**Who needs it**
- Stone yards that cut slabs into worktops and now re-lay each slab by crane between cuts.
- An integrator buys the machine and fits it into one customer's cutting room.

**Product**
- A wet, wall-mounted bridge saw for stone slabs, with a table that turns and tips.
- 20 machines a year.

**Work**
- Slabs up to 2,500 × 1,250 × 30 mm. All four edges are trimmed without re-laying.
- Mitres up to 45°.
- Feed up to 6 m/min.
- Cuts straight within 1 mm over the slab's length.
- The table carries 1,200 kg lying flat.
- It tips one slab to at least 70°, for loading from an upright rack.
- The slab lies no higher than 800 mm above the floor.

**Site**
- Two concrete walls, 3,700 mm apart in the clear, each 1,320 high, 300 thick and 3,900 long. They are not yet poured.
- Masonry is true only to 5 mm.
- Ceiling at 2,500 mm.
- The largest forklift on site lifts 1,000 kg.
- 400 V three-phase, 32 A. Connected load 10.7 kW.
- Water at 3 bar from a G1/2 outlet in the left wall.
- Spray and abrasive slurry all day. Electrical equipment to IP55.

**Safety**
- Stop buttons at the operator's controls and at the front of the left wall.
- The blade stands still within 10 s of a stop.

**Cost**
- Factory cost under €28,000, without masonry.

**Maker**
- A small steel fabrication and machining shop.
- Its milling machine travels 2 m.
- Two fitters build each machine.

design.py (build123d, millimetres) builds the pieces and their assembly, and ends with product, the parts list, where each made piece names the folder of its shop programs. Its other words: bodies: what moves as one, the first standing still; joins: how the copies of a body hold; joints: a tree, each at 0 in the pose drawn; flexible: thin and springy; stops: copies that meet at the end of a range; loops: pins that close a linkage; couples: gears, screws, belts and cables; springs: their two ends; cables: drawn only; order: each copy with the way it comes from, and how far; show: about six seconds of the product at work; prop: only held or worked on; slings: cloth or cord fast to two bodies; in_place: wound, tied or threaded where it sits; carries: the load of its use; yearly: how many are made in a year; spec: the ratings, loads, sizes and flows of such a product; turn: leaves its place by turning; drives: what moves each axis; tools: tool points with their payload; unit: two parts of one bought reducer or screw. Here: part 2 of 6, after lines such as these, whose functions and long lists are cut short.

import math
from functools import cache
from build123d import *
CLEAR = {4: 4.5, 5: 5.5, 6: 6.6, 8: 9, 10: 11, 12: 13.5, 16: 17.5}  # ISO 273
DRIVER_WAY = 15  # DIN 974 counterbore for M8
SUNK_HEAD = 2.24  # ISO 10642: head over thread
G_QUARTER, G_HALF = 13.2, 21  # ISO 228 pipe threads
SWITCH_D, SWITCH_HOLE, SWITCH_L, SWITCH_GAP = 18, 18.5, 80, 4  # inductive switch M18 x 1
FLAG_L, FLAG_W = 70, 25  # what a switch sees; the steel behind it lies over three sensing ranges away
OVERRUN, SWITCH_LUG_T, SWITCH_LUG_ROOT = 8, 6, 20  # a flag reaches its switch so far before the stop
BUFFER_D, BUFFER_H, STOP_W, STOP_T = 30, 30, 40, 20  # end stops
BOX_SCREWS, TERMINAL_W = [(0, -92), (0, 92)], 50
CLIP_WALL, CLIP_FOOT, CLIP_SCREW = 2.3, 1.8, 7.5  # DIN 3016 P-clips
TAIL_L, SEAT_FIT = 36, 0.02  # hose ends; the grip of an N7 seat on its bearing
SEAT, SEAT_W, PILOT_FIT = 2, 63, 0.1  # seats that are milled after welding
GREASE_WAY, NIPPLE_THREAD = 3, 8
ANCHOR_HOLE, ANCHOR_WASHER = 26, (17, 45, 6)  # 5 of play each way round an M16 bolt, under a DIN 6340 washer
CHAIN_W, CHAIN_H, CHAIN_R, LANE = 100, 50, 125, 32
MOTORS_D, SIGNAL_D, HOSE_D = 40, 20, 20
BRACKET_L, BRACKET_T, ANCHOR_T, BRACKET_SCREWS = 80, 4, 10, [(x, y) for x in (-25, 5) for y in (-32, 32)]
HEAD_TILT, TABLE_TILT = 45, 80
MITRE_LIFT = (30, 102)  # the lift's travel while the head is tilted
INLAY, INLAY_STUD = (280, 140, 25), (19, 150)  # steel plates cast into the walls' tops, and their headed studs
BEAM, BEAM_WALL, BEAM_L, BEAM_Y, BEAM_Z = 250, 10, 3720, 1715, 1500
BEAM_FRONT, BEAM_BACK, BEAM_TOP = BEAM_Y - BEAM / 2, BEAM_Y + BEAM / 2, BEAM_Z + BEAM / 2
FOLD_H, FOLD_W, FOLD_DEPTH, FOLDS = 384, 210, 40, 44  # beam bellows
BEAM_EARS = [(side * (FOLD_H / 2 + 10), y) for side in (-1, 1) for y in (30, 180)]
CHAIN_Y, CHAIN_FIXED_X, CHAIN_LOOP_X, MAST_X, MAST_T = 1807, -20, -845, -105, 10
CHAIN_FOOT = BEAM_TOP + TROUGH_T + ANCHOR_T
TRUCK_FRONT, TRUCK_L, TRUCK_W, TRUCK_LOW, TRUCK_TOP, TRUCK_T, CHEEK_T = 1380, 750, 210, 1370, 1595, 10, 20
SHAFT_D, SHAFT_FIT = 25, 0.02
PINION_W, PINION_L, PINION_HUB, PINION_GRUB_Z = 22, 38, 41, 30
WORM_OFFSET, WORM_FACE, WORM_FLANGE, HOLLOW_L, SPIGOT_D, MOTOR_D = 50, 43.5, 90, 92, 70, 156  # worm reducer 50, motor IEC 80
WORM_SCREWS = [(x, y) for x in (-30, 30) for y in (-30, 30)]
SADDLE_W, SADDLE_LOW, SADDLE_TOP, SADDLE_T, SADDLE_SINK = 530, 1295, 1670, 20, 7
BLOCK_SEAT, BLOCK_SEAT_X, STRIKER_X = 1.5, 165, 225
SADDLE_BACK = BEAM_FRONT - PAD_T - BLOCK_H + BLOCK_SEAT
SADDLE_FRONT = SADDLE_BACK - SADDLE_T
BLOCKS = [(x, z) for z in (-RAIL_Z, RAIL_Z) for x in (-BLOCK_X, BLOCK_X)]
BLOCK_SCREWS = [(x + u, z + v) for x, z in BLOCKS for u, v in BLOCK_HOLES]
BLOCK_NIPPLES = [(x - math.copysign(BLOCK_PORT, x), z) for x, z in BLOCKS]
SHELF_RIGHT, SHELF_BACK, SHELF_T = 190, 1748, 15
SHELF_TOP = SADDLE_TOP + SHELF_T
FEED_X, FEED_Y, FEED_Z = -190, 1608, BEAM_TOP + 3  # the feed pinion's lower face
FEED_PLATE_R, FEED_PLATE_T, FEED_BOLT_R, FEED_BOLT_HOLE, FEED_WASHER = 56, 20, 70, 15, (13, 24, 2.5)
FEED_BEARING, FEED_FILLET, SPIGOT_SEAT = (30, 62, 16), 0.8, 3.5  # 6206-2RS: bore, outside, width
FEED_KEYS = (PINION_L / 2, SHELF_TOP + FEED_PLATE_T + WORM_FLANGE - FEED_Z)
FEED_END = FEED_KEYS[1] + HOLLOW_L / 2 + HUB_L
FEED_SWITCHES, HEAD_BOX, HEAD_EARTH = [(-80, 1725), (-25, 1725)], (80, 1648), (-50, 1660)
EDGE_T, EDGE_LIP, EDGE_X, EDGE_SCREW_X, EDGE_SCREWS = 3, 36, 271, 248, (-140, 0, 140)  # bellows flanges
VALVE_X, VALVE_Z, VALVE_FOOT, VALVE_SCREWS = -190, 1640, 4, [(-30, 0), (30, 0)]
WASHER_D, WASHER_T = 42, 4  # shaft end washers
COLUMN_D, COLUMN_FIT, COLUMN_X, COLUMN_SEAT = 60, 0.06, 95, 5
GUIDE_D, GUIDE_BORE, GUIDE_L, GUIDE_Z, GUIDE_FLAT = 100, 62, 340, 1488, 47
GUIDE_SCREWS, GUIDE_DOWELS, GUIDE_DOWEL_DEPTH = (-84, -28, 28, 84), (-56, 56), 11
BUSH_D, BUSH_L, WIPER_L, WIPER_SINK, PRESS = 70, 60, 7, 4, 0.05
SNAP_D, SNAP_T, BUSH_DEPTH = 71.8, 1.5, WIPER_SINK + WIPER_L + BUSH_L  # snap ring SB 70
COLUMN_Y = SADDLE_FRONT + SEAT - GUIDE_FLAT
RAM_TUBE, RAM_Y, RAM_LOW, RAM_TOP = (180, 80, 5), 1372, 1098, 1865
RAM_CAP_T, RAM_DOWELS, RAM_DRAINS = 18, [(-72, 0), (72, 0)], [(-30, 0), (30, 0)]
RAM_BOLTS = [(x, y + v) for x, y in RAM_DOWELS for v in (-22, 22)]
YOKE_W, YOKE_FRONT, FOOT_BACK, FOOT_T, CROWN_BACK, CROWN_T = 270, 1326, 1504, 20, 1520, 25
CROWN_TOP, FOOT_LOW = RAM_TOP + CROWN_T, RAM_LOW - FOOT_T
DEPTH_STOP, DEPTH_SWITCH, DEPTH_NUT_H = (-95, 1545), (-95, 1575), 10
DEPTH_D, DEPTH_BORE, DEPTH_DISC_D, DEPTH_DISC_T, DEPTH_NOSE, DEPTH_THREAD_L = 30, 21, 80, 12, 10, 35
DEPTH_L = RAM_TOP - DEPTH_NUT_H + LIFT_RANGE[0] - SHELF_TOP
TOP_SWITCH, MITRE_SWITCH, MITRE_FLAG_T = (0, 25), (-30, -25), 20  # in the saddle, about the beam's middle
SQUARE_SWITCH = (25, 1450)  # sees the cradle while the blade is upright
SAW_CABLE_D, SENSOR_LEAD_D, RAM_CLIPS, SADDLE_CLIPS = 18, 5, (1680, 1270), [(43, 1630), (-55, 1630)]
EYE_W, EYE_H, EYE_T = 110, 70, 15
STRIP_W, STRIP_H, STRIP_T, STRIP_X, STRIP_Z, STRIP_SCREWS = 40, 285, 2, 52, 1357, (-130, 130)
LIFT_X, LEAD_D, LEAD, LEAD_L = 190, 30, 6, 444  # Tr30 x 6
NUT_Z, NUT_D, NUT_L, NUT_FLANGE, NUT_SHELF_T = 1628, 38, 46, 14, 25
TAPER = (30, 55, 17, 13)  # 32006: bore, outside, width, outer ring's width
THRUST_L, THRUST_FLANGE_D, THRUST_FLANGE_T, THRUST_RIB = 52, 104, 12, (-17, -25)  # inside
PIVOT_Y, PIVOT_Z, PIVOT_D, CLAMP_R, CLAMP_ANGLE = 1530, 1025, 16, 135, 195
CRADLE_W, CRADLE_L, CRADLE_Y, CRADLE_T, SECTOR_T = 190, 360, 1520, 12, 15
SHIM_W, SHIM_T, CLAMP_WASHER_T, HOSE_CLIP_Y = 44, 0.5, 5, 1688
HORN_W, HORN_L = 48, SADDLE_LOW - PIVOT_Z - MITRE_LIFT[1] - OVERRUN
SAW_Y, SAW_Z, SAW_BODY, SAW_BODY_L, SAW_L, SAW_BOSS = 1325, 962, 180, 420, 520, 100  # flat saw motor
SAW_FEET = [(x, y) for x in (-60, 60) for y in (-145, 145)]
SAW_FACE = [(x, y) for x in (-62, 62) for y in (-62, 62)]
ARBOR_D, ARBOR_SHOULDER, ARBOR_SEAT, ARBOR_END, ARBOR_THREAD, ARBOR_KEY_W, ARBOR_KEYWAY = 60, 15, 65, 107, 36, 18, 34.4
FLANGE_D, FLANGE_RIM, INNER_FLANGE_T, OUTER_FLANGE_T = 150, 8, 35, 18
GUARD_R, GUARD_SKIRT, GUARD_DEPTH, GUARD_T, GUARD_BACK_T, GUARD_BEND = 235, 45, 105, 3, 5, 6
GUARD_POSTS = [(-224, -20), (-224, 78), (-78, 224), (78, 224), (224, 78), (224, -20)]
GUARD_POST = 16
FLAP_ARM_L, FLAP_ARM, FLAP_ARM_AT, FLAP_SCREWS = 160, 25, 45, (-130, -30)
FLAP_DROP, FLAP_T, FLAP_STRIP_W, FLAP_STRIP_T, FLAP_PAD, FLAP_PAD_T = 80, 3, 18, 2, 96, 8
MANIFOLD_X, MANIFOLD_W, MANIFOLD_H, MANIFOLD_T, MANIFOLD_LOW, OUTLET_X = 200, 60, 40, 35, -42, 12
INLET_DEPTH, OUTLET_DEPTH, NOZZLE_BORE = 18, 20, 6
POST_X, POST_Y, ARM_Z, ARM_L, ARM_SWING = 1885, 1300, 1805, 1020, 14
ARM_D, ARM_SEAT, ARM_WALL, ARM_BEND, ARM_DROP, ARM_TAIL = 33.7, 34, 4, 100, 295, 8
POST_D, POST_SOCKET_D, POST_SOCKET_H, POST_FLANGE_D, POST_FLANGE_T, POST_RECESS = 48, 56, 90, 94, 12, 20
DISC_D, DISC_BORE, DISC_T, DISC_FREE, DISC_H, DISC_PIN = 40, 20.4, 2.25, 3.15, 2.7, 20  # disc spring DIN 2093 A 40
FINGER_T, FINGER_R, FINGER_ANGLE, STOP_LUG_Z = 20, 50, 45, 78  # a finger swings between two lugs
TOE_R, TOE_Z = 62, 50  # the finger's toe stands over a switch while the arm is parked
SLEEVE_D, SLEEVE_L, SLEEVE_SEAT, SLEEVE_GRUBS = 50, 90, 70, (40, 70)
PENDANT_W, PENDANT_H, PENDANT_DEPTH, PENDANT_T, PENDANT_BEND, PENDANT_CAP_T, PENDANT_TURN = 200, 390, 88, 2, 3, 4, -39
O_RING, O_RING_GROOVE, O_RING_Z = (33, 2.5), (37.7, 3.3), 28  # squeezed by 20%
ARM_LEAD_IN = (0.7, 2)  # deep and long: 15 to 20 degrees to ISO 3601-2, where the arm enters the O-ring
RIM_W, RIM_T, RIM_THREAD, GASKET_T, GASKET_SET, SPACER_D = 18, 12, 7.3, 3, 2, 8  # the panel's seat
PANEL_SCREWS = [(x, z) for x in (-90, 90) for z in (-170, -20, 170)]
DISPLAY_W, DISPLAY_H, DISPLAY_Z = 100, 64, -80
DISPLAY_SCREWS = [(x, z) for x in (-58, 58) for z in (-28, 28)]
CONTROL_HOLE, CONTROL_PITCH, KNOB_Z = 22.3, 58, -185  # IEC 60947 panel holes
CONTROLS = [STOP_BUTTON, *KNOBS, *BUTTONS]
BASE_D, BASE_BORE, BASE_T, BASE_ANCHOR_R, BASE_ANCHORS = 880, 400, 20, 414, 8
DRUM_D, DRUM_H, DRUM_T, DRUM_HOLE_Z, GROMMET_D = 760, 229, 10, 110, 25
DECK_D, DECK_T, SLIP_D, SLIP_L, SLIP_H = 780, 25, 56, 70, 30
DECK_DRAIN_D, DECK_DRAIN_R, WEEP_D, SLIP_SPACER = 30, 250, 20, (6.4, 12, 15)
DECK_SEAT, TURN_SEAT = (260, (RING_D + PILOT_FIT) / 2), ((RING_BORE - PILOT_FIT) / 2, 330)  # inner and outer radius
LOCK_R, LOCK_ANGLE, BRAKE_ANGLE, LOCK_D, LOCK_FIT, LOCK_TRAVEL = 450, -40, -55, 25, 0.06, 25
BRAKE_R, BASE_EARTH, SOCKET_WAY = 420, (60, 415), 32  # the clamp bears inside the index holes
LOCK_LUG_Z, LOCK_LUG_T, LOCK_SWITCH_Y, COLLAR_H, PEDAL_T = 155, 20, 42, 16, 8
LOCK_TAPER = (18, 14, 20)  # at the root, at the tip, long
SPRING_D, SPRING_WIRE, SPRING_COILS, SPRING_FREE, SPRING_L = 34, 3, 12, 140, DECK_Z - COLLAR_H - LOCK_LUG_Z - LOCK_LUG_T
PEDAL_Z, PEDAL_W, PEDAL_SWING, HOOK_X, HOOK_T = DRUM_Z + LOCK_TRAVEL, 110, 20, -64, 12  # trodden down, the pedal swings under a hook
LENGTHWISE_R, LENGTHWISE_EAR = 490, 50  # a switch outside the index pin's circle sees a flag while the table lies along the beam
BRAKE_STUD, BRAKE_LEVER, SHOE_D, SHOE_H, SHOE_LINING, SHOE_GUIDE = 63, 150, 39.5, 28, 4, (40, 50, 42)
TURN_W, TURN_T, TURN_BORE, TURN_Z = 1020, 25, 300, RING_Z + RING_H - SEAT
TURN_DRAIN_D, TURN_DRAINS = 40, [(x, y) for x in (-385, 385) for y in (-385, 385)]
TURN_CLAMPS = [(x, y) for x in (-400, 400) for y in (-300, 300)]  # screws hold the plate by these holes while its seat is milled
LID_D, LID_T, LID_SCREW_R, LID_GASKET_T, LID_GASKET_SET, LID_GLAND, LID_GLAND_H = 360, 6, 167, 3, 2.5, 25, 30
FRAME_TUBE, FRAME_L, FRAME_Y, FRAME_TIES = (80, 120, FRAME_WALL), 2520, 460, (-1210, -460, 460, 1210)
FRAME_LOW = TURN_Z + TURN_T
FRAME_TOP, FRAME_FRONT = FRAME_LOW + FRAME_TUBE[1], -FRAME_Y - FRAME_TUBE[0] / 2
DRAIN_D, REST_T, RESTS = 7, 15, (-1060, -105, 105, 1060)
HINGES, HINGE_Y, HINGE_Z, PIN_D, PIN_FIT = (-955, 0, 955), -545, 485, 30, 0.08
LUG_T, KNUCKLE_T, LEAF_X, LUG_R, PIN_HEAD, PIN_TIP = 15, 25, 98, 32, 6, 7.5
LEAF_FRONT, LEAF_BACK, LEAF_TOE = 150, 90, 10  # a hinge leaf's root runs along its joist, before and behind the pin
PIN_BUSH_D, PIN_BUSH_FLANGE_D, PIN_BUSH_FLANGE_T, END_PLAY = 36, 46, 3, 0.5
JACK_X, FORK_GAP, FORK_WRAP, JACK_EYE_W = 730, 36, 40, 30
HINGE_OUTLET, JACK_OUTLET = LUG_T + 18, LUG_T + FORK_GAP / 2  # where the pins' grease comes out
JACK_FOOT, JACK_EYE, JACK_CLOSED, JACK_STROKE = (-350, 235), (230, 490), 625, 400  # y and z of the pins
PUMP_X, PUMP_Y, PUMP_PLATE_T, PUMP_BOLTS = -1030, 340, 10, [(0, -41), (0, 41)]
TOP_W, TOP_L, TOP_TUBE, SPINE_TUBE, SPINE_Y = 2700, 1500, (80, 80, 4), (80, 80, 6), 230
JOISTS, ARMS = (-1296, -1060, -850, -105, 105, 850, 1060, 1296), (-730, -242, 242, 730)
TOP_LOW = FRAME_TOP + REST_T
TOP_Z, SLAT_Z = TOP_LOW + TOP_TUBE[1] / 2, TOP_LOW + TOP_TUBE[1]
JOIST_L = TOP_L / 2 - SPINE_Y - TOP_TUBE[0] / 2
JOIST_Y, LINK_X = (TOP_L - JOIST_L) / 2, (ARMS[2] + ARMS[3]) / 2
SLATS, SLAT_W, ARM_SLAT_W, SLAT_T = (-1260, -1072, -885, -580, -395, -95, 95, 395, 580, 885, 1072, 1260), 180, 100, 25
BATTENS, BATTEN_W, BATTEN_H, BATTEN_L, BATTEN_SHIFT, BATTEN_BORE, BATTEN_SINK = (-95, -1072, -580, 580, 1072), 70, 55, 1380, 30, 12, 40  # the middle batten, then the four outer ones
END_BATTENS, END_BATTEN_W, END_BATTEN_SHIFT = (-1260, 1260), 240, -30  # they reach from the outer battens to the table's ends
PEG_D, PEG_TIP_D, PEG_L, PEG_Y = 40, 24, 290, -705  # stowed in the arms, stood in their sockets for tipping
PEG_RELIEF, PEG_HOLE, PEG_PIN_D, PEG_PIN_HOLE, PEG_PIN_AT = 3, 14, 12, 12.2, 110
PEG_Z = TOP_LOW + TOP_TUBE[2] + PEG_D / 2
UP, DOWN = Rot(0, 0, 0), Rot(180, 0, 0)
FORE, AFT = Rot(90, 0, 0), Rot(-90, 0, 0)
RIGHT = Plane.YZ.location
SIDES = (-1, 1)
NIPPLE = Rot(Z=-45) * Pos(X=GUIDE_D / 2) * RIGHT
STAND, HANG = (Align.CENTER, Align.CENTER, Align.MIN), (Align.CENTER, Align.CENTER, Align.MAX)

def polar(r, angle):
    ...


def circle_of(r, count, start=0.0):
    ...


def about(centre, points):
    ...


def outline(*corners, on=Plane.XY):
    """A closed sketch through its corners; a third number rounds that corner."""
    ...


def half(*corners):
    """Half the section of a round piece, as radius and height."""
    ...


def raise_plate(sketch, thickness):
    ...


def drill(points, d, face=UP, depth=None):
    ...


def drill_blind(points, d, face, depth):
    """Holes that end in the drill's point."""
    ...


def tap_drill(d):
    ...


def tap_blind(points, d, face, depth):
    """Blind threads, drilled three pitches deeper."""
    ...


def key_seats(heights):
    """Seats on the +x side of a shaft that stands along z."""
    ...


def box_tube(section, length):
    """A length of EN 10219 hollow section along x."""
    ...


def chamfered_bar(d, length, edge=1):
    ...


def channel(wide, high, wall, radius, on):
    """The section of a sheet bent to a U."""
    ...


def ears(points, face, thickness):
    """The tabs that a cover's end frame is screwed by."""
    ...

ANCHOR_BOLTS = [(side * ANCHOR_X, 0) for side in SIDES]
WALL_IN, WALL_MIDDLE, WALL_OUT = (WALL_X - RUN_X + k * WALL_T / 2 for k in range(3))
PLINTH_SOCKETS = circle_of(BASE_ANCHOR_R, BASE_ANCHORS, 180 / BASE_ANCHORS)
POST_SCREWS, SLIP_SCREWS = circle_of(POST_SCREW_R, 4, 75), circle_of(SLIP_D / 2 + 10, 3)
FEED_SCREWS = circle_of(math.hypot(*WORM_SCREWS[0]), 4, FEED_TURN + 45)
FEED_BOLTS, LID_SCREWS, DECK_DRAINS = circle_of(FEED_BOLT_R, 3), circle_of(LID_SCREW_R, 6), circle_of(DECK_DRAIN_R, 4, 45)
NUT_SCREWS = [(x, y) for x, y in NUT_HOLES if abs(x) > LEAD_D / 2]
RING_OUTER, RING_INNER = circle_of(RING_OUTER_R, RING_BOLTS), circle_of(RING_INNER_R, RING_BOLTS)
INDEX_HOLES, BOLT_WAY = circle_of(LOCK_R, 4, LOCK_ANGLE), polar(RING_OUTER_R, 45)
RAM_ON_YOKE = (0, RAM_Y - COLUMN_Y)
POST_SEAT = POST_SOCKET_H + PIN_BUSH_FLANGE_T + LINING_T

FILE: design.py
# Carriage


def make_saddle():
    """The carriage's plate, about the beam's middle."""
    w, low, high = SADDLE_W / 2, SADDLE_LOW - BEAM_Z, SADDLE_TOP - BEAM_Z
    with BuildPart() as plate:
        raise_plate(outline((-w, low, 10), (w, low, 10), (w, high), (-w, high)), SADDLE_T)
        with BuildSketch(), Locations(*[(math.copysign(w, x), z) for x, z in BLOCKS]):  # seats of the blocks
            SlotCenterToCenter(2 * (w - BLOCK_SEAT_X), SEAT_W)
        extrude(amount=BLOCK_SEAT, mode=Mode.SUBTRACT)
        with Locations(*[(side * COLUMN_X, (low + high) / 2, SADDLE_T) for side in SIDES]):  # seats of the guides
            Box(SEAT_W, high - low, SEAT, align=HANG, mode=Mode.SUBTRACT)
        with Locations(Pos(Z=SADDLE_T)), Locations(*BLOCK_SCREWS):
            CounterBoreHole(CLEAR[8] / 2, DRIVER_WAY / 2, SADDLE_SINK)
        for heights, d in ((GUIDE_SCREWS, CLEAR[10]), (GUIDE_DOWELS, 8)):
            drill([(side * COLUMN_X, GUIDE_Z - BEAM_Z + z) for side in SIDES for z in heights], d)
        drill([(side * EDGE_SCREW_X, z) for side in SIDES for z in EDGE_SCREWS] + about((VALVE_X, VALVE_Z - BEAM_Z), VALVE_SCREWS) + BLOCK_NIPPLES, 6)
        drill(about((SENSOR_LEAD_D / 2 + CLIP_SCREW, -BEAM_Z), SADDLE_CLIPS), 5)
        drill([TOP_SWITCH, MITRE_SWITCH], SWITCH_HOLE)
    return plate.part


def make_shelf():
    """About the feed pinion's axis."""
    left, right, front, back = -SADDLE_W / 2 - FEED_X, SHELF_RIGHT - FEED_X, SADDLE_FRONT + SEAT + 1 - FEED_Y, SHELF_BACK - FEED_Y
    with BuildPart() as plate:
        raise_plate(outline((left, front), (right, front), (right, back, 15), (left, back, 15)), SHELF_T)
        drill([(0, 0)], FEED_BEARING[1] - 4)  # passes the pinion, and keeps the bearing in
        drill(FEED_BOLTS, 12)
        drill(about((-FEED_X, -FEED_Y), [*FEED_SWITCHES, DEPTH_SWITCH]), SWITCH_HOLE)
        drill(about((-FEED_X, -FEED_Y), [*about(HEAD_BOX, [(y, x) for x, y in BOX_SCREWS]), HEAD_EARTH]), 6)
    return plate.part


def make_feed_plate():
    """Carries the reducer and, close over the pinion, the shaft's bearing. It slides under its bolts to set the backlash."""
    with BuildPart() as plate:
        raise_plate(outline(*[(*corner, 22) for corner in circle_of(2 * FEED_PLATE_R, 3)]), FEED_PLATE_T)
        with Locations(Pos(Z=FEED_PLATE_T)):
            CounterBoreHole((FEED_BEARING[1] - SEAT_FIT) / 2, SPIGOT_D / 2, SPIGOT_SEAT)
        with Locations(DOWN), Locations(*FEED_SCREWS):
            CounterSinkHole(CLEAR[8] / 2, 8 * SUNK_HEAD / 2, counter_sink_angle=90)
        drill(FEED_BOLTS, FEED_BOLT_HOLE)
    return plate.part


def make_striker():
    w, reach = STOP_W / 2, BEAM_FRONT - SADDLE_BACK - 5
    with BuildPart() as lug:
        raise_plate(outline((0, -w), (reach, -w, 8), (reach, w, 8), (0, w)), STOP_T)
    return lug.part


def make_chain_mast():
    """About the chain's middle, from the shelf."""
    back, high = SHELF_BACK - CHAIN_Y - 5, CHAIN_FOOT + 2 * CHAIN_R - ANCHOR_T - SHELF_TOP
    with BuildPart() as plate:
        raise_plate(outline((back - 40, 0), (back, 0), (back, high - 100, 30), (40, high - 20, 15), (40, high), (back - 40, high, 40)), MAST_T)
    return plate.part


def make_nut_shelf():
    """Open to the front, so that the screw comes out with the slide in place."""
    w, slot, root = 38, LEAD_D / 2 + 1, SADDLE_FRONT - COLUMN_Y
    with BuildPart() as plate:
        raise_plate(outline((-w, root), (-w, -w, 15), (-slot, -w), (-slot, 0), (slot, 0), (slot, -w), (w, -w, 15), (w, root)), NUT_SHELF_T)
        drill([(0, 0)], NUT_D + 1)  # the nut finds its place on the screw
        drill(NUT_SCREWS, 6)
    return plate.part


def make_bellows_flange():
    """An angle on the saddle's edge: the lip lies on z = 0, the forked web stands on x = 0."""
    screws = [(z, FOLD_W - y) for z, y in BEAM_EARS]
    with BuildPart() as flange:
        section = outline((0, FOLD_W), (0, 0, 2 * EDGE_T), (EDGE_LIP, 0), (EDGE_LIP, EDGE_T), (EDGE_T, EDGE_T, EDGE_T), (EDGE_T, FOLD_W), on=Plane.XZ)
        extrude(section, amount=FOLD_H / 2, both=True)
        with Locations((0, 0, FOLD_DEPTH - 2)):
            Box(4 * EDGE_T, FOLD_H - 2 * FOLD_DEPTH, FOLD_W, align=STAND, mode=Mode.SUBTRACT)
        ears(screws, RIGHT, EDGE_T)
        drill(screws, 5, RIGHT)
        drill([(EDGE_X - EDGE_SCREW_X, z) for z in EDGE_SCREWS], CLEAR[6])
    return flange.part


def feed_shaft_section():
    r, body, seat, end = (SHAFT_D - SHAFT_FIT) / 2, (FEED_BEARING[0] + SEAT_FIT / 2) / 2, FEED_KEYS[1] - HOLLOW_L / 2, FEED_END - 1
    return [(0, 0), (r - 1, 0), (r, 1), (r, PINION_L, FEED_FILLET), (body, PINION_L), (body, seat), (r, seat, FEED_FILLET), (r, end - 1), (r - 1, end), (0, end)]


def make_feed_shaft():
    with BuildPart() as shaft:
        revolve(half(*feed_shaft_section()), Axis.Z)
        tap_blind([(0, 0)], 8, Pos(Z=FEED_END - 1), 19)
        key_seats(FEED_KEYS)
    return shaft.part


def make_end_washer():
    with BuildPart() as washer:
        Cylinder(WASHER_D / 2, WASHER_T, align=STAND)
        drill([(0, 0)], CLEAR[8])
    return washer.part


def make_column_guide():
    r, bore, seat, end = GUIDE_D / 2, GUIDE_BORE / 2, BUSH_D / 2, GUIDE_L / 2
    low, high = end - WIPER_SINK, end - WIPER_SINK + SNAP_T + 0.1
    groove = [(seat, high), (SNAP_D / 2, high), (SNAP_D / 2, low), (seat, low)]
    mouth = [(r, end - 2), (r - 2, end), (seat + 0.5, end), (seat, end - 0.5), *groove, (seat, end - BUSH_DEPTH), (bore, end - BUSH_DEPTH)]
    with BuildPart() as guide:
        revolve(half(*mouth, *[(x, -z) for x, z in reversed(mouth)]), Axis.Z)
        with Locations((0, GUIDE_FLAT, 0)):
            Box(GUIDE_D, r, GUIDE_L, align=(Align.CENTER, Align.MIN, Align.CENTER), mode=Mode.SUBTRACT)
        drill([(0, z) for z in GUIDE_SCREWS], 10, Pos(Y=GUIDE_FLAT) * AFT, 20)
        drill_blind([(0, z) for z in GUIDE_DOWELS], 8, Pos(Y=GUIDE_FLAT) * AFT, GUIDE_DOWEL_DEPTH)
        drill([(0, 0)], 6, NIPPLE, r - bore + 1)  # grease goes in between the two bushes
    return guide.part


def make_column_bush():
    with BuildPart() as bush:
        chamfered_bar(BUSH_D + PRESS, BUSH_L)
        drill([(0, 0)], COLUMN_D + PRESS)  # closes to size when the bush is pressed in
        chamfer(bush.edges().filter_by(GeomType.CIRCLE).group_by(SortBy.RADIUS)[0], 1)
        with Locations((0, 0, BUSH_L / 2)):
            Cylinder(COLUMN_D / 2 + 1, 4, mode=Mode.SUBTRACT)  # grease groove
    return bush.part


# Slide


def make_column():
    with BuildPart() as column:
        chamfered_bar(COLUMN_D - COLUMN_FIT, CROWN_TOP - RAM_LOW + COLUMN_SEAT)
        tap_blind([(0, 0)], 16, DOWN, 32)
    return column.part


def make_ram():
    middle = (RAM_LOW + RAM_TOP) / 2
    with BuildPart() as ram:
        box_tube(RAM_TUBE, RAM_TOP - RAM_LOW - 2 * RAM_CAP_T)
        drill([(STRIP_Z + z - middle, -STRIP_X) for z in STRIP_SCREWS], 4, Pos(Z=RAM_TUBE[1] / 2), RAM_TUBE[2])
        drill([(z - middle, -SAW_CABLE_D / 2 - CLIP_SCREW) for z in RAM_CLIPS], 5, Pos(Y=-RAM_TUBE[0] / 2) * FORE, RAM_TUBE[2])
        drill([(z - middle, SQUARE_SWITCH[0] + SENSOR_LEAD_D / 2 + CLIP_SCREW) for z in RAM_CLIPS], 5, Pos(Z=-RAM_TUBE[1] / 2) * DOWN, RAM_TUBE[2])
    return ram.part


def make_ram_cap():
    with BuildPart() as cap:
        with BuildSketch():
            RectangleRounded(*RAM_TUBE[:2], 2 * RAM_TUBE[2])
        extrude(amount=RAM_CAP_T)
        drill(RAM_BOLTS, 12)
        drill(RAM_DOWELS, 10)
        drill(RAM_DRAINS, DRAIN_D)
    return cap.part


def make_mitre_flag():
    """Its switch sees it over the travel in which the tilted head clears both the table and the beam."""
    with BuildPart() as flag:
        Box(FLAG_L, MITRE_LIFT[1] - MITRE_LIFT[0], MITRE_FLAG_T, align=STAND)
    return flag.part


def ram_holes():
    drill(about(RAM_ON_YOKE, RAM_BOLTS), CLEAR[12])
    drill(about(RAM_ON_YOKE, RAM_DOWELS), 10)


def make_foot_yoke():
    """About the middle between the columns."""
    w, front, back = YOKE_W / 2, YOKE_FRONT - COLUMN_Y, FOOT_BACK - COLUMN_Y
    with BuildPart() as plate:
        raise_plate(outline((-w, front, 10), (w, front, 10), (w, back, 10), (-w, back, 10)), FOOT_T)
        with Locations(*[(side * COLUMN_X, 0, FOOT_T) for side in SIDES]):
            CounterBoreHole(CLEAR[16] / 2, COLUMN_D / 2, COLUMN_SEAT)
        ram_holes()
        drill(about(RAM_ON_YOKE, RAM_DRAINS), DRAIN_D)
        drill(about((0, -COLUMN_Y), [SQUARE_SWITCH]), SWITCH_HOLE)
    return plate.part


def make_crown_yoke():
    """About the middle between the columns; its wing carries the lift drive."""
    w, front, back, wing, nose = YOKE_W / 2, YOKE_FRONT - COLUMN_Y, CROWN_BACK - COLUMN_Y, LIFT_X + 100, RAM_TUBE[0] / 2 + 8
    x, y = DEPTH_STOP[0], DEPTH_STOP[1] - COLUMN_Y
    with BuildPart() as plate:
        raise_plate(outline((-nose, front, 15), (nose, front, 15), (LIFT_X + 40, -62, 15), (wing, -62, 15), (wing, back, 15),
                            (x + 55, back, 8), (x + 22, y + 25, 15), (x - 25, y + 25, 15), (-w - 10, back - 12, 15), (-w - 10, -35, 15), (-nose, -62, 15)), CROWN_T)
        drill([(x, y)], 20)
        ram_holes()
        drill([(side * COLUMN_X, 0) for side in SIDES], COLUMN_D)
        drill([(LIFT_X, 0)], SPIGOT_D)
        drill(about((LIFT_X, 0), WORM_SCREWS), CLEAR[8])
    return plate.part


def make_depth_stop():
    """Lands on the shelf just after its disc has reached the switch. Screwed right up, it keeps the blade in the battens; it winds down by 65."""
    r, disc, top = DEPTH_D / 2, DEPTH_DISC_D / 2, DEPTH_NOSE + DEPTH_DISC_T
    with BuildPart() as sleeve:
        revolve(half((0, 0), (r, 0), (r, DEPTH_NOSE), (disc - 1, DEPTH_NOSE), (disc, DEPTH_NOSE + 1), (disc, top - 1), (disc - 1, top), (r, top),
                     (r, DEPTH_L - 1), (r - 1, DEPTH_L), (0, DEPTH_L)), Axis.Z)
        drill([(0, 0)], 20)
        drill_blind([(0, 0)], DEPTH_BORE, DOWN, DEPTH_L - DEPTH_THREAD_L)
    return sleeve.part


def make_lifting_eye():
    w = EYE_W / 2
    with BuildPart() as eye:
        raise_plate(outline((-w, 0), (w, 0), (w - 22, EYE_H, 35), (22 - w, EYE_H, 35)), EYE_T)
        drill([(0, EYE_H / 2)], 22)
    return eye.part


def make_rating_strip():
    with BuildPart() as strip:
        with BuildSketch():
            RectangleRounded(STRIP_W, STRIP_H, 4)
        extrude(amount=STRIP_T)
        drill([(0, z) for z in STRIP_SCREWS], CLEAR[4])
    return strip.part


def make_thrust_housing():
    """Hangs under the crown yoke; a rib parts the outer rings of the two taper roller bearings."""
    body, seat, flange = (SPIGOT_D - 0.04) / 2, (TAPER[1] - SEAT_FIT) / 2, THRUST_FLANGE_D / 2
    with BuildPart() as housing:
        revolve(half((seat + 1, 6), (body - 1, 6), (body, 5), (body, 0), (flange, 0), (flange, 1 - THRUST_FLANGE_T), (flange - 1, -THRUST_FLANGE_T), (body, -THRUST_FLANGE_T),
                     (body, 1 - THRUST_L), (body - 1, -THRUST_L), (seat + 1, -THRUST_L), (seat, 1 - THRUST_L), (seat, THRUST_RIB[1]), (seat - 3, THRUST_RIB[1]),
                     (seat - 3, THRUST_RIB[0]), (seat, THRUST_RIB[0]), (seat, 5)), Axis.Z)
        drill(WORM_SCREWS, CLEAR[8])
    return housing.part


def make_sector():
    """A side of the tilt fork, about the pivot."""
    top = FOOT_LOW - PIVOT_Z
    with BuildPart() as plate:
        raise_plate(outline((-190, top), (-190, -55, 30), (-130, -135, 60), (-45, -160, 25), (35, -25, 25), (35, 25, 20), (FOOT_BACK - PIVOT_Y, top)), SECTOR_T)
        with BuildSketch():
            with BuildLine(mode=Mode.PRIVATE):
                path = CenterArc((0, 0), CLAMP_R, CLAMP_ANGLE, HEAD_TILT)
            SlotArc(path, 12.5)
        extrude(amount=SECTOR_T, both=True, mode=Mode.SUBTRACT)
        drill([(0, 0)], PIVOT_D)
    return plate.part


def make_cradle_side():
    """About the pivot. When the head is tilted, its horn meets the saddle's edge before the motor can meet the beam."""
    top = SAW_Z + SAW_BODY / 2 + CRADLE_T - PIVOT_Z
    with BuildPart() as plate:
        raise_plate(outline((-175, top), (-175, -62, 15), (-100, -62, 30), (30, -35, 25), (60, top)), SECTOR_T)
        with BuildSketch(), Locations(polar((HORN_L - HORN_W / 2) / 2, 90 - HEAD_TILT)):
            SlotCenterToCenter(HORN_L - HORN_W / 2, HORN_W, rotation=90 - HEAD_TILT)
        extrude(amount=SECTOR_T)
        drill([(0, 0), polar(CLAMP_R, CLAMP_ANGLE)], 12)
    return plate.part


def make_tilt_shim():
    """About the pivot; its sheet is chosen to fill the gap that welding leaves between sector and cradle."""
    with BuildPart() as shim:
        with BuildSketch(), Locations(polar(CLAMP_R / 2, CLAMP_ANGLE)):
            SlotCenterToCenter(CLAMP_R, SHIM_W, rotation=CLAMP_ANGLE)
        extrude(amount=SHIM_T)
        drill([(0, 0)], PIVOT_D + 0.5)
        drill([polar(CLAMP_R, CLAMP_ANGLE)], 12.5)
    return shim.part


def make_cradle_plate():
    with BuildPart() as plate:
        with BuildSketch():
            RectangleRounded(CRADLE_W, CRADLE_L, 10)
        extrude(amount=CRADLE_T)
        drill(SAW_FEET, CLEAR[12])
        drill([(0, HOSE_CLIP_Y - CRADLE_Y - HOSE_D / 2 - CLIP_SCREW)], 5)
    return plate.part


# Blade and guard


def blade_flange(thickness):
    """Bears on the blade, at z = 0, with its rim only."""
    r, bore = FLANGE_D / 2, ARBOR_D / 2
    revolve(half((bore, 1), (r - 15, 1), (r - 14, 0), (r - 0.5, 0), (r, 0.5), (r, FLANGE_RIM), *[(45, z) for z in sorted({OUTER_FLANGE_T, thickness})],
                 (bore + 1, thickness), (bore, thickness - 1)), Axis.Z)


def make_inner_flange():
    with BuildPart() as flange:
        blade_flange(INNER_FLANGE_T)
        Box(ARBOR_KEYWAY, ARBOR_KEY_W, INNER_FLANGE_T, align=(Align.MIN, Align.CENTER, Align.MIN), mode=Mode.SUBTRACT)  # DIN 6885, 18 x 11
    return flange.part


def make_outer_flange():
    with BuildPart() as flange:
        blade_flange(OUTER_FLANGE_T)
    return flange.part


def guard_corners(r, bend):
    """The upper half of an octagon, on a short skirt."""
    s = r * math.tan(math.radians(22.5))
    return [(r, -GUARD_SKIRT), (r, s, bend), (s, r, bend), (-s, r, bend), (-r, s, bend), (-r, -GUARD_SKIRT)]


def make_guard_back():
    corners = guard_corners(GUARD_R, GUARD_BEND + GUARD_T)
    with BuildPart() as plate:
        raise_plate(outline(*corners, (-110, -GUARD_SKIRT, 10), (-75, -82, 10), (75, -82, 10), (110, -GUARD_SKIRT, 10)), GUARD_BACK_T)
        drill([(0, 0)], SAW_BOSS + 0.5)
        drill(SAW_FACE, CLEAR[8])
    return plate.part


def make_guard_band():
    with BuildPart() as band:
        raise_plate(outline(*guard_corners(GUARD_R, GUARD_BEND + GUARD_T), *reversed(guard_corners(GUARD_R - GUARD_T, GUARD_BEND))), GUARD_DEPTH)
    return band.part


def make_guard_post():
    with BuildPart() as post:
        Box(GUARD_POST, GUARD_POST, GUARD_POST, align=HANG)
        drill([(0, 0)], 6)
    return post.part


def make_guard_cover():
    with BuildPart() as cover:
        raise_plate(outline(*guard_corners(GUARD_R, GUARD_BEND + GUARD_T)), GUARD_T)
        drill(GUARD_POSTS, CLEAR[6])
    return cover.part


def make_flap_pad():
    """Spreads a knock on the flap's arm over the guard's end."""
    return rounded_plate(FLAP_PAD, FLAP_PAD, FLAP_PAD_T)


def make_flap_arm():
    with BuildPart() as arm:
        Box(FLAP_ARM_L, FLAP_ARM, FLAP_ARM, align=(Align.MAX, Align.CENTER, Align.MAX))
        tap_blind([(x, 0) for x in FLAP_SCREWS], 5, UP, 10)
    return arm.part


def make_flap_strip():
    with BuildPart() as strip:
        with BuildSketch(), Locations((-FLAP_ARM_L / 2, 0)):
            RectangleRounded(FLAP_ARM_L - 16, FLAP_STRIP_W, 3)
        extrude(amount=FLAP_STRIP_T)
        drill([(x, 0) for x in FLAP_SCREWS], CLEAR[5])
    return strip.part


def make_splash_flap():
    """Hangs from its two screws."""
    left, right = 8 - FLAP_ARM_L, -8
    with BuildPart() as flap:
        raise_plate(outline((left, 9), (left, -FLAP_DROP - 10, 10), (right - 40, -FLAP_DROP - 5, 30), (right, -45, 15), (right, 9)), FLAP_T)
        drill([(x, 0) for x in FLAP_SCREWS], CLEAR[5])
    return flap.part


def make_manifold():
    with BuildPart() as block:
        Box(MANIFOLD_W, MANIFOLD_T, MANIFOLD_H, align=STAND)
        tap_blind([(0, 0)], G_HALF, Pos(Z=MANIFOLD_H), INLET_DEPTH)
        tap_blind([(side * OUTLET_X, 0) for side in SIDES], G_QUARTER, DOWN, OUTLET_DEPTH)
    return block.part


# Pendant


def make_post_socket():
    r, seat, flange = POST_SOCKET_D / 2, PIN_BUSH_D / 2, POST_FLANGE_D / 2
    with BuildPart() as socket:
        revolve(half((23, 0), (flange, 0), (flange, POST_FLANGE_T - 1), (flange - 1, POST_FLANGE_T), (r, POST_FLANGE_T), (r, POST_SOCKET_H - 2), (r - 2, POST_SOCKET_H),
                     (seat + 1, POST_SOCKET_H), (seat, POST_SOCKET_H - 1), (seat, POST_RECESS), (23, POST_RECESS)), Axis.Z)
        drill(POST_SCREWS, CLEAR[8])
    return socket.part


def flanged_bush(length):
    """Hangs under its flange; its bore closes to size when it is pressed in."""
    r, bore, flange = (PIN_BUSH_D + PRESS) / 2, (PIN_D + PRESS) / 2, PIN_BUSH_FLANGE_D / 2
    with BuildPart() as bush:
        revolve(half((bore + 0.5, -length), (r - 0.5, -length), (r, 1.5 - length), (r, 0), (flange, 0), (flange, PIN_BUSH_FLANGE_T),
                     (bore + 0.5, PIN_BUSH_FLANGE_T), (bore, PIN_BUSH_FLANGE_T - 0.5), (bore, 0.5 - length)), Axis.Z)
    return bush.part


def make_post_bush():
    return flanged_bush(POST_SOCKET_H - POST_RECESS - 1)


def make_arm_post():
    """Stands on the friction washer; the pin under its journal guides two disc springs."""
    r, journal, pin = POST_D / 2, (PIN_D - PIN_FIT) / 2, DISC_PIN / 2
    low, step, arm = (z - POST_SEAT for z in (POST_RECESS - 2 * DISC_H, POST_RECESS + 1, ARM_Z - TRUCK_TOP))
    with BuildPart() as post:
        revolve(half((0, low), (pin - 0.5, low), (pin, low + 0.5), (pin, step), (journal - 0.5, step), (journal, step + 0.5), (journal, 0), (r, 0),
                     (r, arm + 22), (r - 3, arm + 25), (0, arm + 25)), Axis.Z)
        tap_blind([(0, 0)], 8, Pos(Z=low) * DOWN, 19)
        drill([(0, arm)], ARM_SEAT, RIGHT)
    return post.part


def make_pendant_arm():
    with BuildPart() as arm:
        with BuildLine(Plane.XZ):
            FilletPolyline((POST_D / 2 + ARM_TAIL, 0), (-ARM_L, 0), (-ARM_L, -ARM_DROP), radius=ARM_BEND)
        with BuildSketch(Plane.YZ.offset(POST_D / 2 + ARM_TAIL)):
            Circle(ARM_D / 2)
            Circle(ARM_D / 2 - ARM_WALL, mode=Mode.SUBTRACT)
        sweep()
        end = arm.faces().sort_by(Axis.Z)[0]
        chamfer(end.outer_wire().edges(), *ARM_LEAD_IN, reference=end)
    return arm.part


def gusset(along, down, thickness):
    """A corner plate with its root snipped to clear the seam."""
    with BuildPart() as plate:
        raise_plate(outline((0, -8), (0, -down), (8, -down), (along, -8), (along, 0), (8, 0)), thickness)
    return plate.part


def make_arm_gusset():
    return gusset(100, 60, 6)


def make_stop_finger():
    """Hangs beside the socket; about the post's axis, from the socket's foot."""
    inner, low, root = POST_SOCKET_D / 2 + 2, STOP_LUG_Z - FINGER_T / 2, POST_SOCKET_H + 6
    with BuildPart() as finger:
        raise_plate(outline((inner, low), (FINGER_R, low), (FINGER_R, TOE_Z), (TOE_R + 12, TOE_Z), (TOE_R + 12, low + 10, 15), (FINGER_R - 10, root + 45, 10),
                            (POST_D / 2, root + 45), (POST_D / 2, root), (inner, root, 3)), FINGER_T)
    return finger.part


def make_stop_lug():
    """About the post's axis, with the finger lying against it along x; its root follows the socket."""
    with BuildPart() as lug:
        raise_plate(outline((12, FINGER_T / 2), (FINGER_R, FINGER_T / 2), (FINGER_R, 31, 8), (12, 24)), FINGER_T)
        drill([(0, 0)], POST_SOCKET_D)
    return lug.part


def make_pendant_sleeve():
    r, seat = SLEEVE_D / 2, ARM_SEAT / 2
    with BuildPart() as sleeve:
        revolve(half((12.5, 0), (r, 0), (r, SLEEVE_L - 8), (r - 4, SLEEVE_L), (seat + 1, SLEEVE_L), (seat, SLEEVE_L - 1), (seat, SLEEVE_L - SLEEVE_SEAT), (12.5, SLEEVE_L - SLEEVE_SEAT)), Axis.Z)
        with Locations((0, 0, O_RING_Z)):
            Cylinder(O_RING_GROOVE[0] / 2, O_RING_GROOVE[1], mode=Mode.SUBTRACT)
        drill([(0, -z) for z in SLEEVE_GRUBS], 8, Pos(Y=r) * AFT, 12)
    return sleeve.part


def make_pendant_case():
    with BuildPart() as case:
        extrude(channel(PENDANT_W, PENDANT_DEPTH, PENDANT_T, PENDANT_BEND, Plane.XZ), amount=PENDANT_H / 2 - PENDANT_CAP_T, both=True)
    return case.part


def pendant_cap():
    w, d, r = PENDANT_W / 2, PENDANT_DEPTH / 2, PENDANT_BEND + PENDANT_T
    raise_plate(outline((-w, -d), (w, -d), (w, d, r), (-w, d, r)), PENDANT_CAP_T)


def make_pendant_top():
    with BuildPart() as cap:
        pendant_cap()
        drill([(0, 0)], 25)
    return cap.part


def make_pendant_floor():
    with BuildPart() as cap:
        pendant_cap()
    return cap.part


def pendant_border(inset, thickness):
    """A band round the pendant's mouth, so far inside the panel's edge."""
    with BuildSketch() as band:
        RectangleRounded(PENDANT_W - 2 * inset[0], PENDANT_H - 2 * inset[1], 2)
        RectangleRounded(PENDANT_W - 2 * RIM_W, PENDANT_H - 2 * RIM_W, 6, mode=Mode.SUBTRACT)
    raise_plate(band.sketch, thickness)


def make_pendant_rim():
    """Its threads are blind, so that no screw passes the gasket by."""
    with BuildPart() as rim:
        pendant_border((PENDANT_T, PENDANT_CAP_T), RIM_T)
        tap_blind(PANEL_SCREWS, 5, Pos(Z=RIM_T), RIM_THREAD)
    return rim.part


def make_panel_gasket():
    """At its free thickness; the panel squeezes it down to the spacers."""
    with BuildPart() as gasket:
        pendant_border((0, 0), GASKET_T)
        drill(PANEL_SCREWS, SPACER_D + 0.5)
    return gasket.part


def make_pendant_panel():
    """About the middle of its top edge."""
    w = PENDANT_W / 2
    with BuildPart() as panel:
        raise_plate(outline((-w, -PENDANT_H, 2), (w, -PENDANT_H, 2), (w, 0, 2), (-w, 0, 2)), PENDANT_T)
        with BuildSketch(), Locations((0, DISPLAY_Z)):
            RectangleRounded(DISPLAY_W + 1, DISPLAY_H + 1, 1)
        extrude(amount=PENDANT_T, mode=Mode.SUBTRACT)
        drill(about((0, DISPLAY_Z), DISPLAY_SCREWS), CLEAR[4])
        drill(CONTROLS, CONTROL_HOLE)
        drill(about((0, -PENDANT_H / 2), PANEL_SCREWS), CLEAR[5])
    return panel.part


# Pedestal and lock


def make_base_ring():
    with BuildPart() as ring:
        Cylinder(BASE_D / 2, BASE_T, align=STAND)
        drill([(0, 0)], BASE_BORE)
        drill(PLINTH_SOCKETS, ANCHOR_HOLE)
        drill([BASE_EARTH], 6)
    return ring.part

def make_drum():
    with BuildPart() as drum:
        Cylinder(DRUM_D / 2, DRUM_H, align=STAND)
        drill([(0, 0)], DRUM_D - 2 * DRUM_T)
        drill([(0, 0)], GROMMET_D, Pos(0, DRUM_D / 2, DRUM_HOLE_Z) * AFT, 2 * DRUM_T)  # the pump's cable
        for turn in (45, 135):  # weep holes
            drill([(0, 0)], WEEP_D, Rot(Z=turn) * Pos(DRUM_D / 2, 0, WEEP_D) * RIGHT, 2 * DRUM_T)
    return drum.part


def ring_seat(inner, outer, z):
    """A faced groove; one of its walls centres a ring of the slewing bearing."""
    revolve(half((inner, z), (outer, z), (outer, z + SEAT), (inner, z + SEAT)), Axis.Z, mode=Mode.SUBTRACT)


def make_pedestal_deck():
    ear = [polar(DECK_D / 2 - 20, BRAKE_ANGLE - 10), (*polar(LOCK_R + 40, BRAKE_ANGLE - 4), 20), (*polar(LOCK_R + 40, LOCK_ANGLE + 5), 20), polar(DECK_D / 2 - 20, LOCK_ANGLE + 11)]
    w = LENGTHWISE_EAR / 2
    with BuildPart() as deck:
        Cylinder(DECK_D / 2, DECK_T, align=STAND)
        raise_plate(outline(*ear), DECK_T)
        raise_plate(outline((0, -w), (LENGTHWISE_R + w, -w, 15), (LENGTHWISE_R + w, w, 15), (0, w)), DECK_T)
        ring_seat(*DECK_SEAT, DECK_T - SEAT)
        drill(DECK_DRAINS, DECK_DRAIN_D)
        drill([(0, 0)], SLIP_D + 1)
        drill(SLIP_SCREWS, 6)
        drill(RING_OUTER, 12)
        drill([polar(LOCK_R, LOCK_ANGLE)], LOCK_D)
        drill([polar(BRAKE_R, BRAKE_ANGLE)], 16)
        drill([(LENGTHWISE_R, 0)], SWITCH_HOLE)
    return deck.part


def make_shoe_guide():
    return make_ring(*SHOE_GUIDE)


def make_brake_shoe():
    with BuildPart() as shoe:
        chamfered_bar(SHOE_D, SHOE_H, 0.5)
    return shoe.part


def make_lock_lug():
    """About the index pin; its root follows the drum."""
    with BuildPart() as lug:
        raise_plate(outline((-90, -45), (32, -35, 20), (32, 66, 20), (-90, 76)), LOCK_LUG_T)
        drill([(-LOCK_R, 0)], DRUM_D)
        drill([(0, 0)], LOCK_D)
        drill([(0, LOCK_SWITCH_Y)], SWITCH_HOLE)
    return lug.part


def make_index_pin():
    r, neck = (LOCK_D - LOCK_FIT) / 2, TURN_Z - PEDAL_Z - PEDAL_T
    root, tip = (LOCK_TAPER[0] - LOCK_FIT) / 2, (LOCK_TAPER[1] - LOCK_FIT) / 2
    with BuildPart() as pin:
        revolve(half((0, 0), (r - 1, 0), (r, 1), (r, neck - 3), (r - 1, neck - 2), (root, neck - 2), (root, neck), (tip, neck + LOCK_TAPER[2]), (0, neck + LOCK_TAPER[2])), Axis.Z)
        tap_blind([(0, 0)], 8, DOWN, 19)
    return pin.part


def make_index_bush():
    r, root, tip = (LOCK_D + PRESS) / 2, LOCK_TAPER[0] / 2, LOCK_TAPER[1] / 2
    with BuildPart() as bush:
        revolve(half((root, 0), (r, 0), (r, TURN_T - 1.5), (r - 0.5, TURN_T), (tip, TURN_T), (tip, LOCK_TAPER[2])), Axis.Z)
    return bush.part


def make_lock_spring():
    # The room that the coils take when fitted
    with BuildPart() as spring:
        Cylinder(SPRING_D / 2, SPRING_L, align=STAND)
        drill([(0, 0)], SPRING_D - 2 * SPRING_WIRE)
    return spring.part


def make_pedal():
    """Its heel lies against the drum; it swings the other way only."""
    w = PEDAL_W / 2
    heel = math.sqrt((DRUM_D / 2) ** 2 - w ** 2) - LOCK_R
    with BuildPart() as pedal:
        raise_plate(outline((heel, -w), (90, -w, 25), (90, w, 25), (-45, w, 5)), PEDAL_T)
        with Locations(DOWN):
            CounterSinkHole(CLEAR[8] / 2, 8 * SUNK_HEAD / 2, counter_sink_angle=90)
    return pedal.part


def make_pedal_hook():
    """Keeps the pedal down while the table is turned; about the foot of its throat."""
    throat = PEDAL_T + 1
    with BuildPart() as hook:
        raise_plate(outline((-22, 0), (0, 0), (0, throat), (9, throat), (12, throat + 2), (12, throat + 12, 4), (-22, throat + 12, 8)), HOOK_T)
    return hook.part


# Turning frame


def make_turn_plate():
    with BuildPart() as plate:
        with BuildSketch():
            RectangleRounded(TURN_W, TURN_W, 20)
        extrude(amount=TURN_T)
        ring_seat(*TURN_SEAT, 0)
        drill([(0, 0)], TURN_BORE)
        tap_blind(LID_SCREWS, 6, Pos(Z=TURN_T), 14)
        drill(TURN_DRAINS, TURN_DRAIN_D)  # the tray between the frame's tubes empties outside the pedestal
        drill(TURN_CLAMPS, CLEAR[6])
        drill(RING_INNER, CLEAR[12])
        drill(INDEX_HOLES, LOCK_D)
        drill([BOLT_WAY], SOCKET_WAY)  # turned over each bolt of the outer ring to tighten it
    return plate.part


def make_turn_lid():
    """Keeps the saw's water off the slip ring and the slewing bearing."""
    with BuildPart() as lid:
        Cylinder(LID_D / 2, LID_T, align=STAND)
        drill([(0, 0)], LID_GLAND)
        drill(LID_SCREWS, CLEAR[6])
    return lid.part


def make_lid_gasket():
    """At its free thickness."""
    with BuildPart() as gasket:
        Cylinder(LID_D / 2, LID_GASKET_T, align=STAND)
        drill([(0, 0)], TURN_BORE)
        drill(LID_SCREWS, CLEAR[6])
    return gasket.part


def plain_tube(section, length):
    with BuildPart() as tube:
        box_tube(section, length)
    return tube.part


def vented_tube(section, length):
    """A tube that is welded shut at both ends drains through its floor."""
    with BuildPart() as tube:
        box_tube(section, length)
        drill([(0, 0)], DRAIN_D, Pos(Z=-section[1] / 2), section[2])
    return tube.part


def make_frame_beam():
    return plain_tube(FRAME_TUBE, FRAME_L)


def make_frame_tie():
    return vented_tube(FRAME_TUBE, 2 * FRAME_Y - FRAME_TUBE[0])


def make_rest_pad():
    with BuildPart() as pad:
        with BuildSketch():
            RectangleRounded(80, 44, 5)
        extrude(amount=REST_T)
    return pad.part


def make_hinge_knuckle():
    """About the hinge pin."""
    root = FRAME_FRONT - HINGE_Y
    with BuildPart() as lug:
        raise_plate(outline((root, -72), (root, 24), (10, 36, 30), (-36, 36, 30), (-36, -28, 30)), KNUCKLE_T)
        drill([(0, 0)], PIN_BUSH_D)
    return lug.part


def hanging_lug(drop):
    """About its pin, which lies so far under the top frame."""
    with BuildPart() as lug:
        raise_plate(outline((-30, drop), (-LUG_R, -LUG_R, LUG_R - 3), (LUG_R, -LUG_R, LUG_R - 3), (30, drop)), LUG_T)
        drill([(0, 0)], PIN_D)
    return lug.part


def make_hinge_leaf():
    """About the hinge pin; its long root spreads the jacks' thrust along the joist, and the rear toe passes over the frame beam."""
    drop = TOP_LOW - HINGE_Z
    toe = drop - LEAF_TOE
    with BuildPart() as leaf:
        raise_plate(outline((-LEAF_FRONT, drop), (-LEAF_FRONT, toe), (-LUG_R, -LUG_R, LUG_R - 3), (LUG_R, -LUG_R, LUG_R - 3),
                            (LUG_R, toe, 20), (LEAF_BACK, toe), (LEAF_BACK, drop)), LUG_T)
        drill([(0, 0)], PIN_D)
    return leaf.part


def make_rod_lug():
    return hanging_lug(TOP_LOW - JACK_EYE[1])


def make_hinge_bush():
    return flanged_bush(KNUCKLE_T)


def headed_pin(grip, *outlets):
    """Hangs under its head; a DIN 471 circlip closes the grip. Grease comes out so far inside the grip's ends, from a nipple in the head and one in the tip."""
    r, groove = (PIN_D - PIN_FIT) / 2, -grip - END_PLAY
    with BuildPart() as pin:
        revolve(half((0, PIN_HEAD), (18, PIN_HEAD), (19, PIN_HEAD - 1), (19, 0), (r, 0), (r, groove), (14.3, groove), (14.3, groove - 1.6), (r, groove - 1.6),
                     (r, 2 - grip - PIN_TIP), (r - 1, -grip - PIN_TIP), (0, -grip - PIN_TIP)), Axis.Z)
        for face, end, outlet in zip((UP, Pos(Z=-grip) * DOWN), (PIN_HEAD, PIN_TIP), outlets):
            drill_blind([(0, 0)], tap_drill(6), face * Pos(Z=end), end + outlet + GREASE_WAY)
            drill([(0, 0)], 6, face * Pos(Z=end), NIPPLE_THREAD)
            drill([(0, 0)], GREASE_WAY, face * Pos(Z=-outlet) * RIGHT)
    return pin.part


def make_hinge_pin():
    return headed_pin(2 * (LEAF_X + LUG_T), HINGE_OUTLET, HINGE_OUTLET)


def make_jack_pin():
    return headed_pin(FORK_GAP + 2 * LUG_T, JACK_OUTLET)


def make_jack_fork():
    """One prong, about the jack's lower pin; it is welded under the frame beam and up its front, and leaves the barrel room to stand upright."""
    front, top = FRAME_FRONT - JACK_FOOT[0], FRAME_LOW - JACK_FOOT[1]
    with BuildPart() as prong:
        raise_plate(outline((front, top), (front, top + 100), (front - 15, top + 100), (front - FORK_WRAP, top + 40, 30), (front - FORK_WRAP, 110, 60),
                            (-50, -40, 40), (31, -40, 35), (31, 31, 30), (-47, 27, 6), (front + FRAME_TUBE[0] + 10, top)), LUG_T)
        drill([(0, 0)], PIN_D)
    return prong.part


def make_fork_gusset():
    return gusset(50, 85, 10)


def make_pump_plate():
    with BuildPart() as plate:
        back = FRAME_Y + FRAME_TUBE[0] / 2 - PUMP_Y
        raise_plate(outline((-70, -65, 15), (70, -65, 15), (70, back), (-70, back)), PUMP_PLATE_T)
        drill(PUMP_BOLTS, CLEAR[10])
    return plate.part


def make_switch_lug():
    with BuildPart() as lug:
        raise_plate(outline((-25, -SWITCH_LUG_ROOT), (25, -SWITCH_LUG_ROOT), (25, 25, 15), (-25, 25, 15)), SWITCH_LUG_T)
        drill([(0, 0)], SWITCH_HOLE)
    return lug.part


# Table top


def make_spine():
    with BuildPart() as tube:
        box_tube(SPINE_TUBE, TOP_W - 10)
        drill([(x, 0) for x in SLATS + ARMS], 6, Pos(Z=SPINE_TUBE[1] / 2), SPINE_TUBE[2])
    return tube.part


def make_joist():
    return plain_tube(TOP_TUBE, JOIST_L)


def make_peg_arm():
    with BuildPart() as tube:
        box_tube(TOP_TUBE, JOIST_L)
        drill([(PEG_Y + JOIST_Y, 0)], PEG_D + 1, Pos(Z=TOP_TUBE[1] / 2), TOP_TUBE[2])
        drill([(PEG_Y + JOIST_Y, 0)], PEG_TIP_D + 1)
        drill([(PEG_PIN_AT - JOIST_L / 2, PEG_Z - TOP_Z)], PEG_PIN_HOLE, FORE)
    return tube.part


def make_noggin():
    return vented_tube(TOP_TUBE, 2 * SPINE_Y - TOP_TUBE[0])


def make_arm_link():
    return vented_tube(TOP_TUBE, ARMS[3] - ARMS[2] - TOP_TUBE[0])


def rounded_plate(wide, high, thickness):
    with BuildPart() as plate:
        with BuildSketch():
            RectangleRounded(wide, high, 2 * TOP_TUBE[2])
        extrude(amount=thickness)
    return plate.part


def make_joist_cap():
    return rounded_plate(*TOP_TUBE)


def make_peg_head():
    return rounded_plate(86, 66, 6)


def make_slab_peg():
    """A quarter turn, by a bar in its cross hole, brings the flat round to the slab and frees it."""
    r, tip = PEG_D / 2, PEG_TIP_D / 2
    with BuildPart() as peg:
        revolve(half((0, 0), (r, 0), (r, PEG_L - 14), (r - 2, PEG_L - 12), (tip, PEG_L - 12), (tip, PEG_L - 2), (tip - 2, PEG_L), (0, PEG_L)), Axis.Z)
        with Locations((r - PEG_RELIEF, 0)):
            Box(r, PEG_D, PEG_L, align=(Align.MIN, Align.CENTER, Align.MIN), mode=Mode.SUBTRACT)
        drill([(0, PEG_PIN_AT)], PEG_HOLE, RIGHT)
    return peg.part


def slat_blank(wide):
    Box(wide, TOP_L, SLAT_T, align=STAND)
    with Locations(*[(0, side * SPINE_Y, SLAT_T) for side in SIDES]):
        CounterSinkHole(CLEAR[6] / 2, 6 * SUNK_HEAD / 2, counter_sink_angle=90)


def make_slat():
    with BuildPart() as slat:
        slat_blank(SLAT_W)
    return slat.part


def make_arm_slat():
    with BuildPart() as slat:
        slat_blank(ARM_SLAT_W)
        drill([(0, PEG_Y)], PEG_D + 2)
    return slat.part


def batten_board(wide, shift):
    """The blade may score it, so its screws lie deep."""
    with BuildPart() as board:
        with Locations(shift):
            Box(wide, BATTEN_L, BATTEN_H, align=STAND)
        with Locations(*[(0, side * SPINE_Y, BATTEN_H) for side in SIDES]):
            CounterBoreHole(CLEAR[6] / 2, BATTEN_BORE / 2, BATTEN_SINK)
    return board.part


def make_batten():
    return batten_board(BATTEN_W, (0, BATTEN_SHIFT))


def make_end_batten():
    """Carries the strips that are cut off outside the outer battens."""
    return batten_board(END_BATTEN_W, (END_BATTEN_SHIFT, 0))


# The builder's work, and the stone


def make_wall_inlay():
    """About the runway's middle. Its studs lie in the middle of the wall; it is tapped from the sole plate once the runway is lined up."""
    d, length = INLAY_STUD
    with BuildPart() as inlay:
        with Locations((WALL_MIDDLE, 0)):
            Box(*INLAY, align=HANG)
            with GridLocations(100, 90, 2, 2):
                Cylinder(d / 2, length, align=HANG)
                with Locations((0, 0, -length)):
                    Cylinder(16, 10, align=HANG)
        drill(ANCHOR_BOLTS, 16)
    return inlay.part
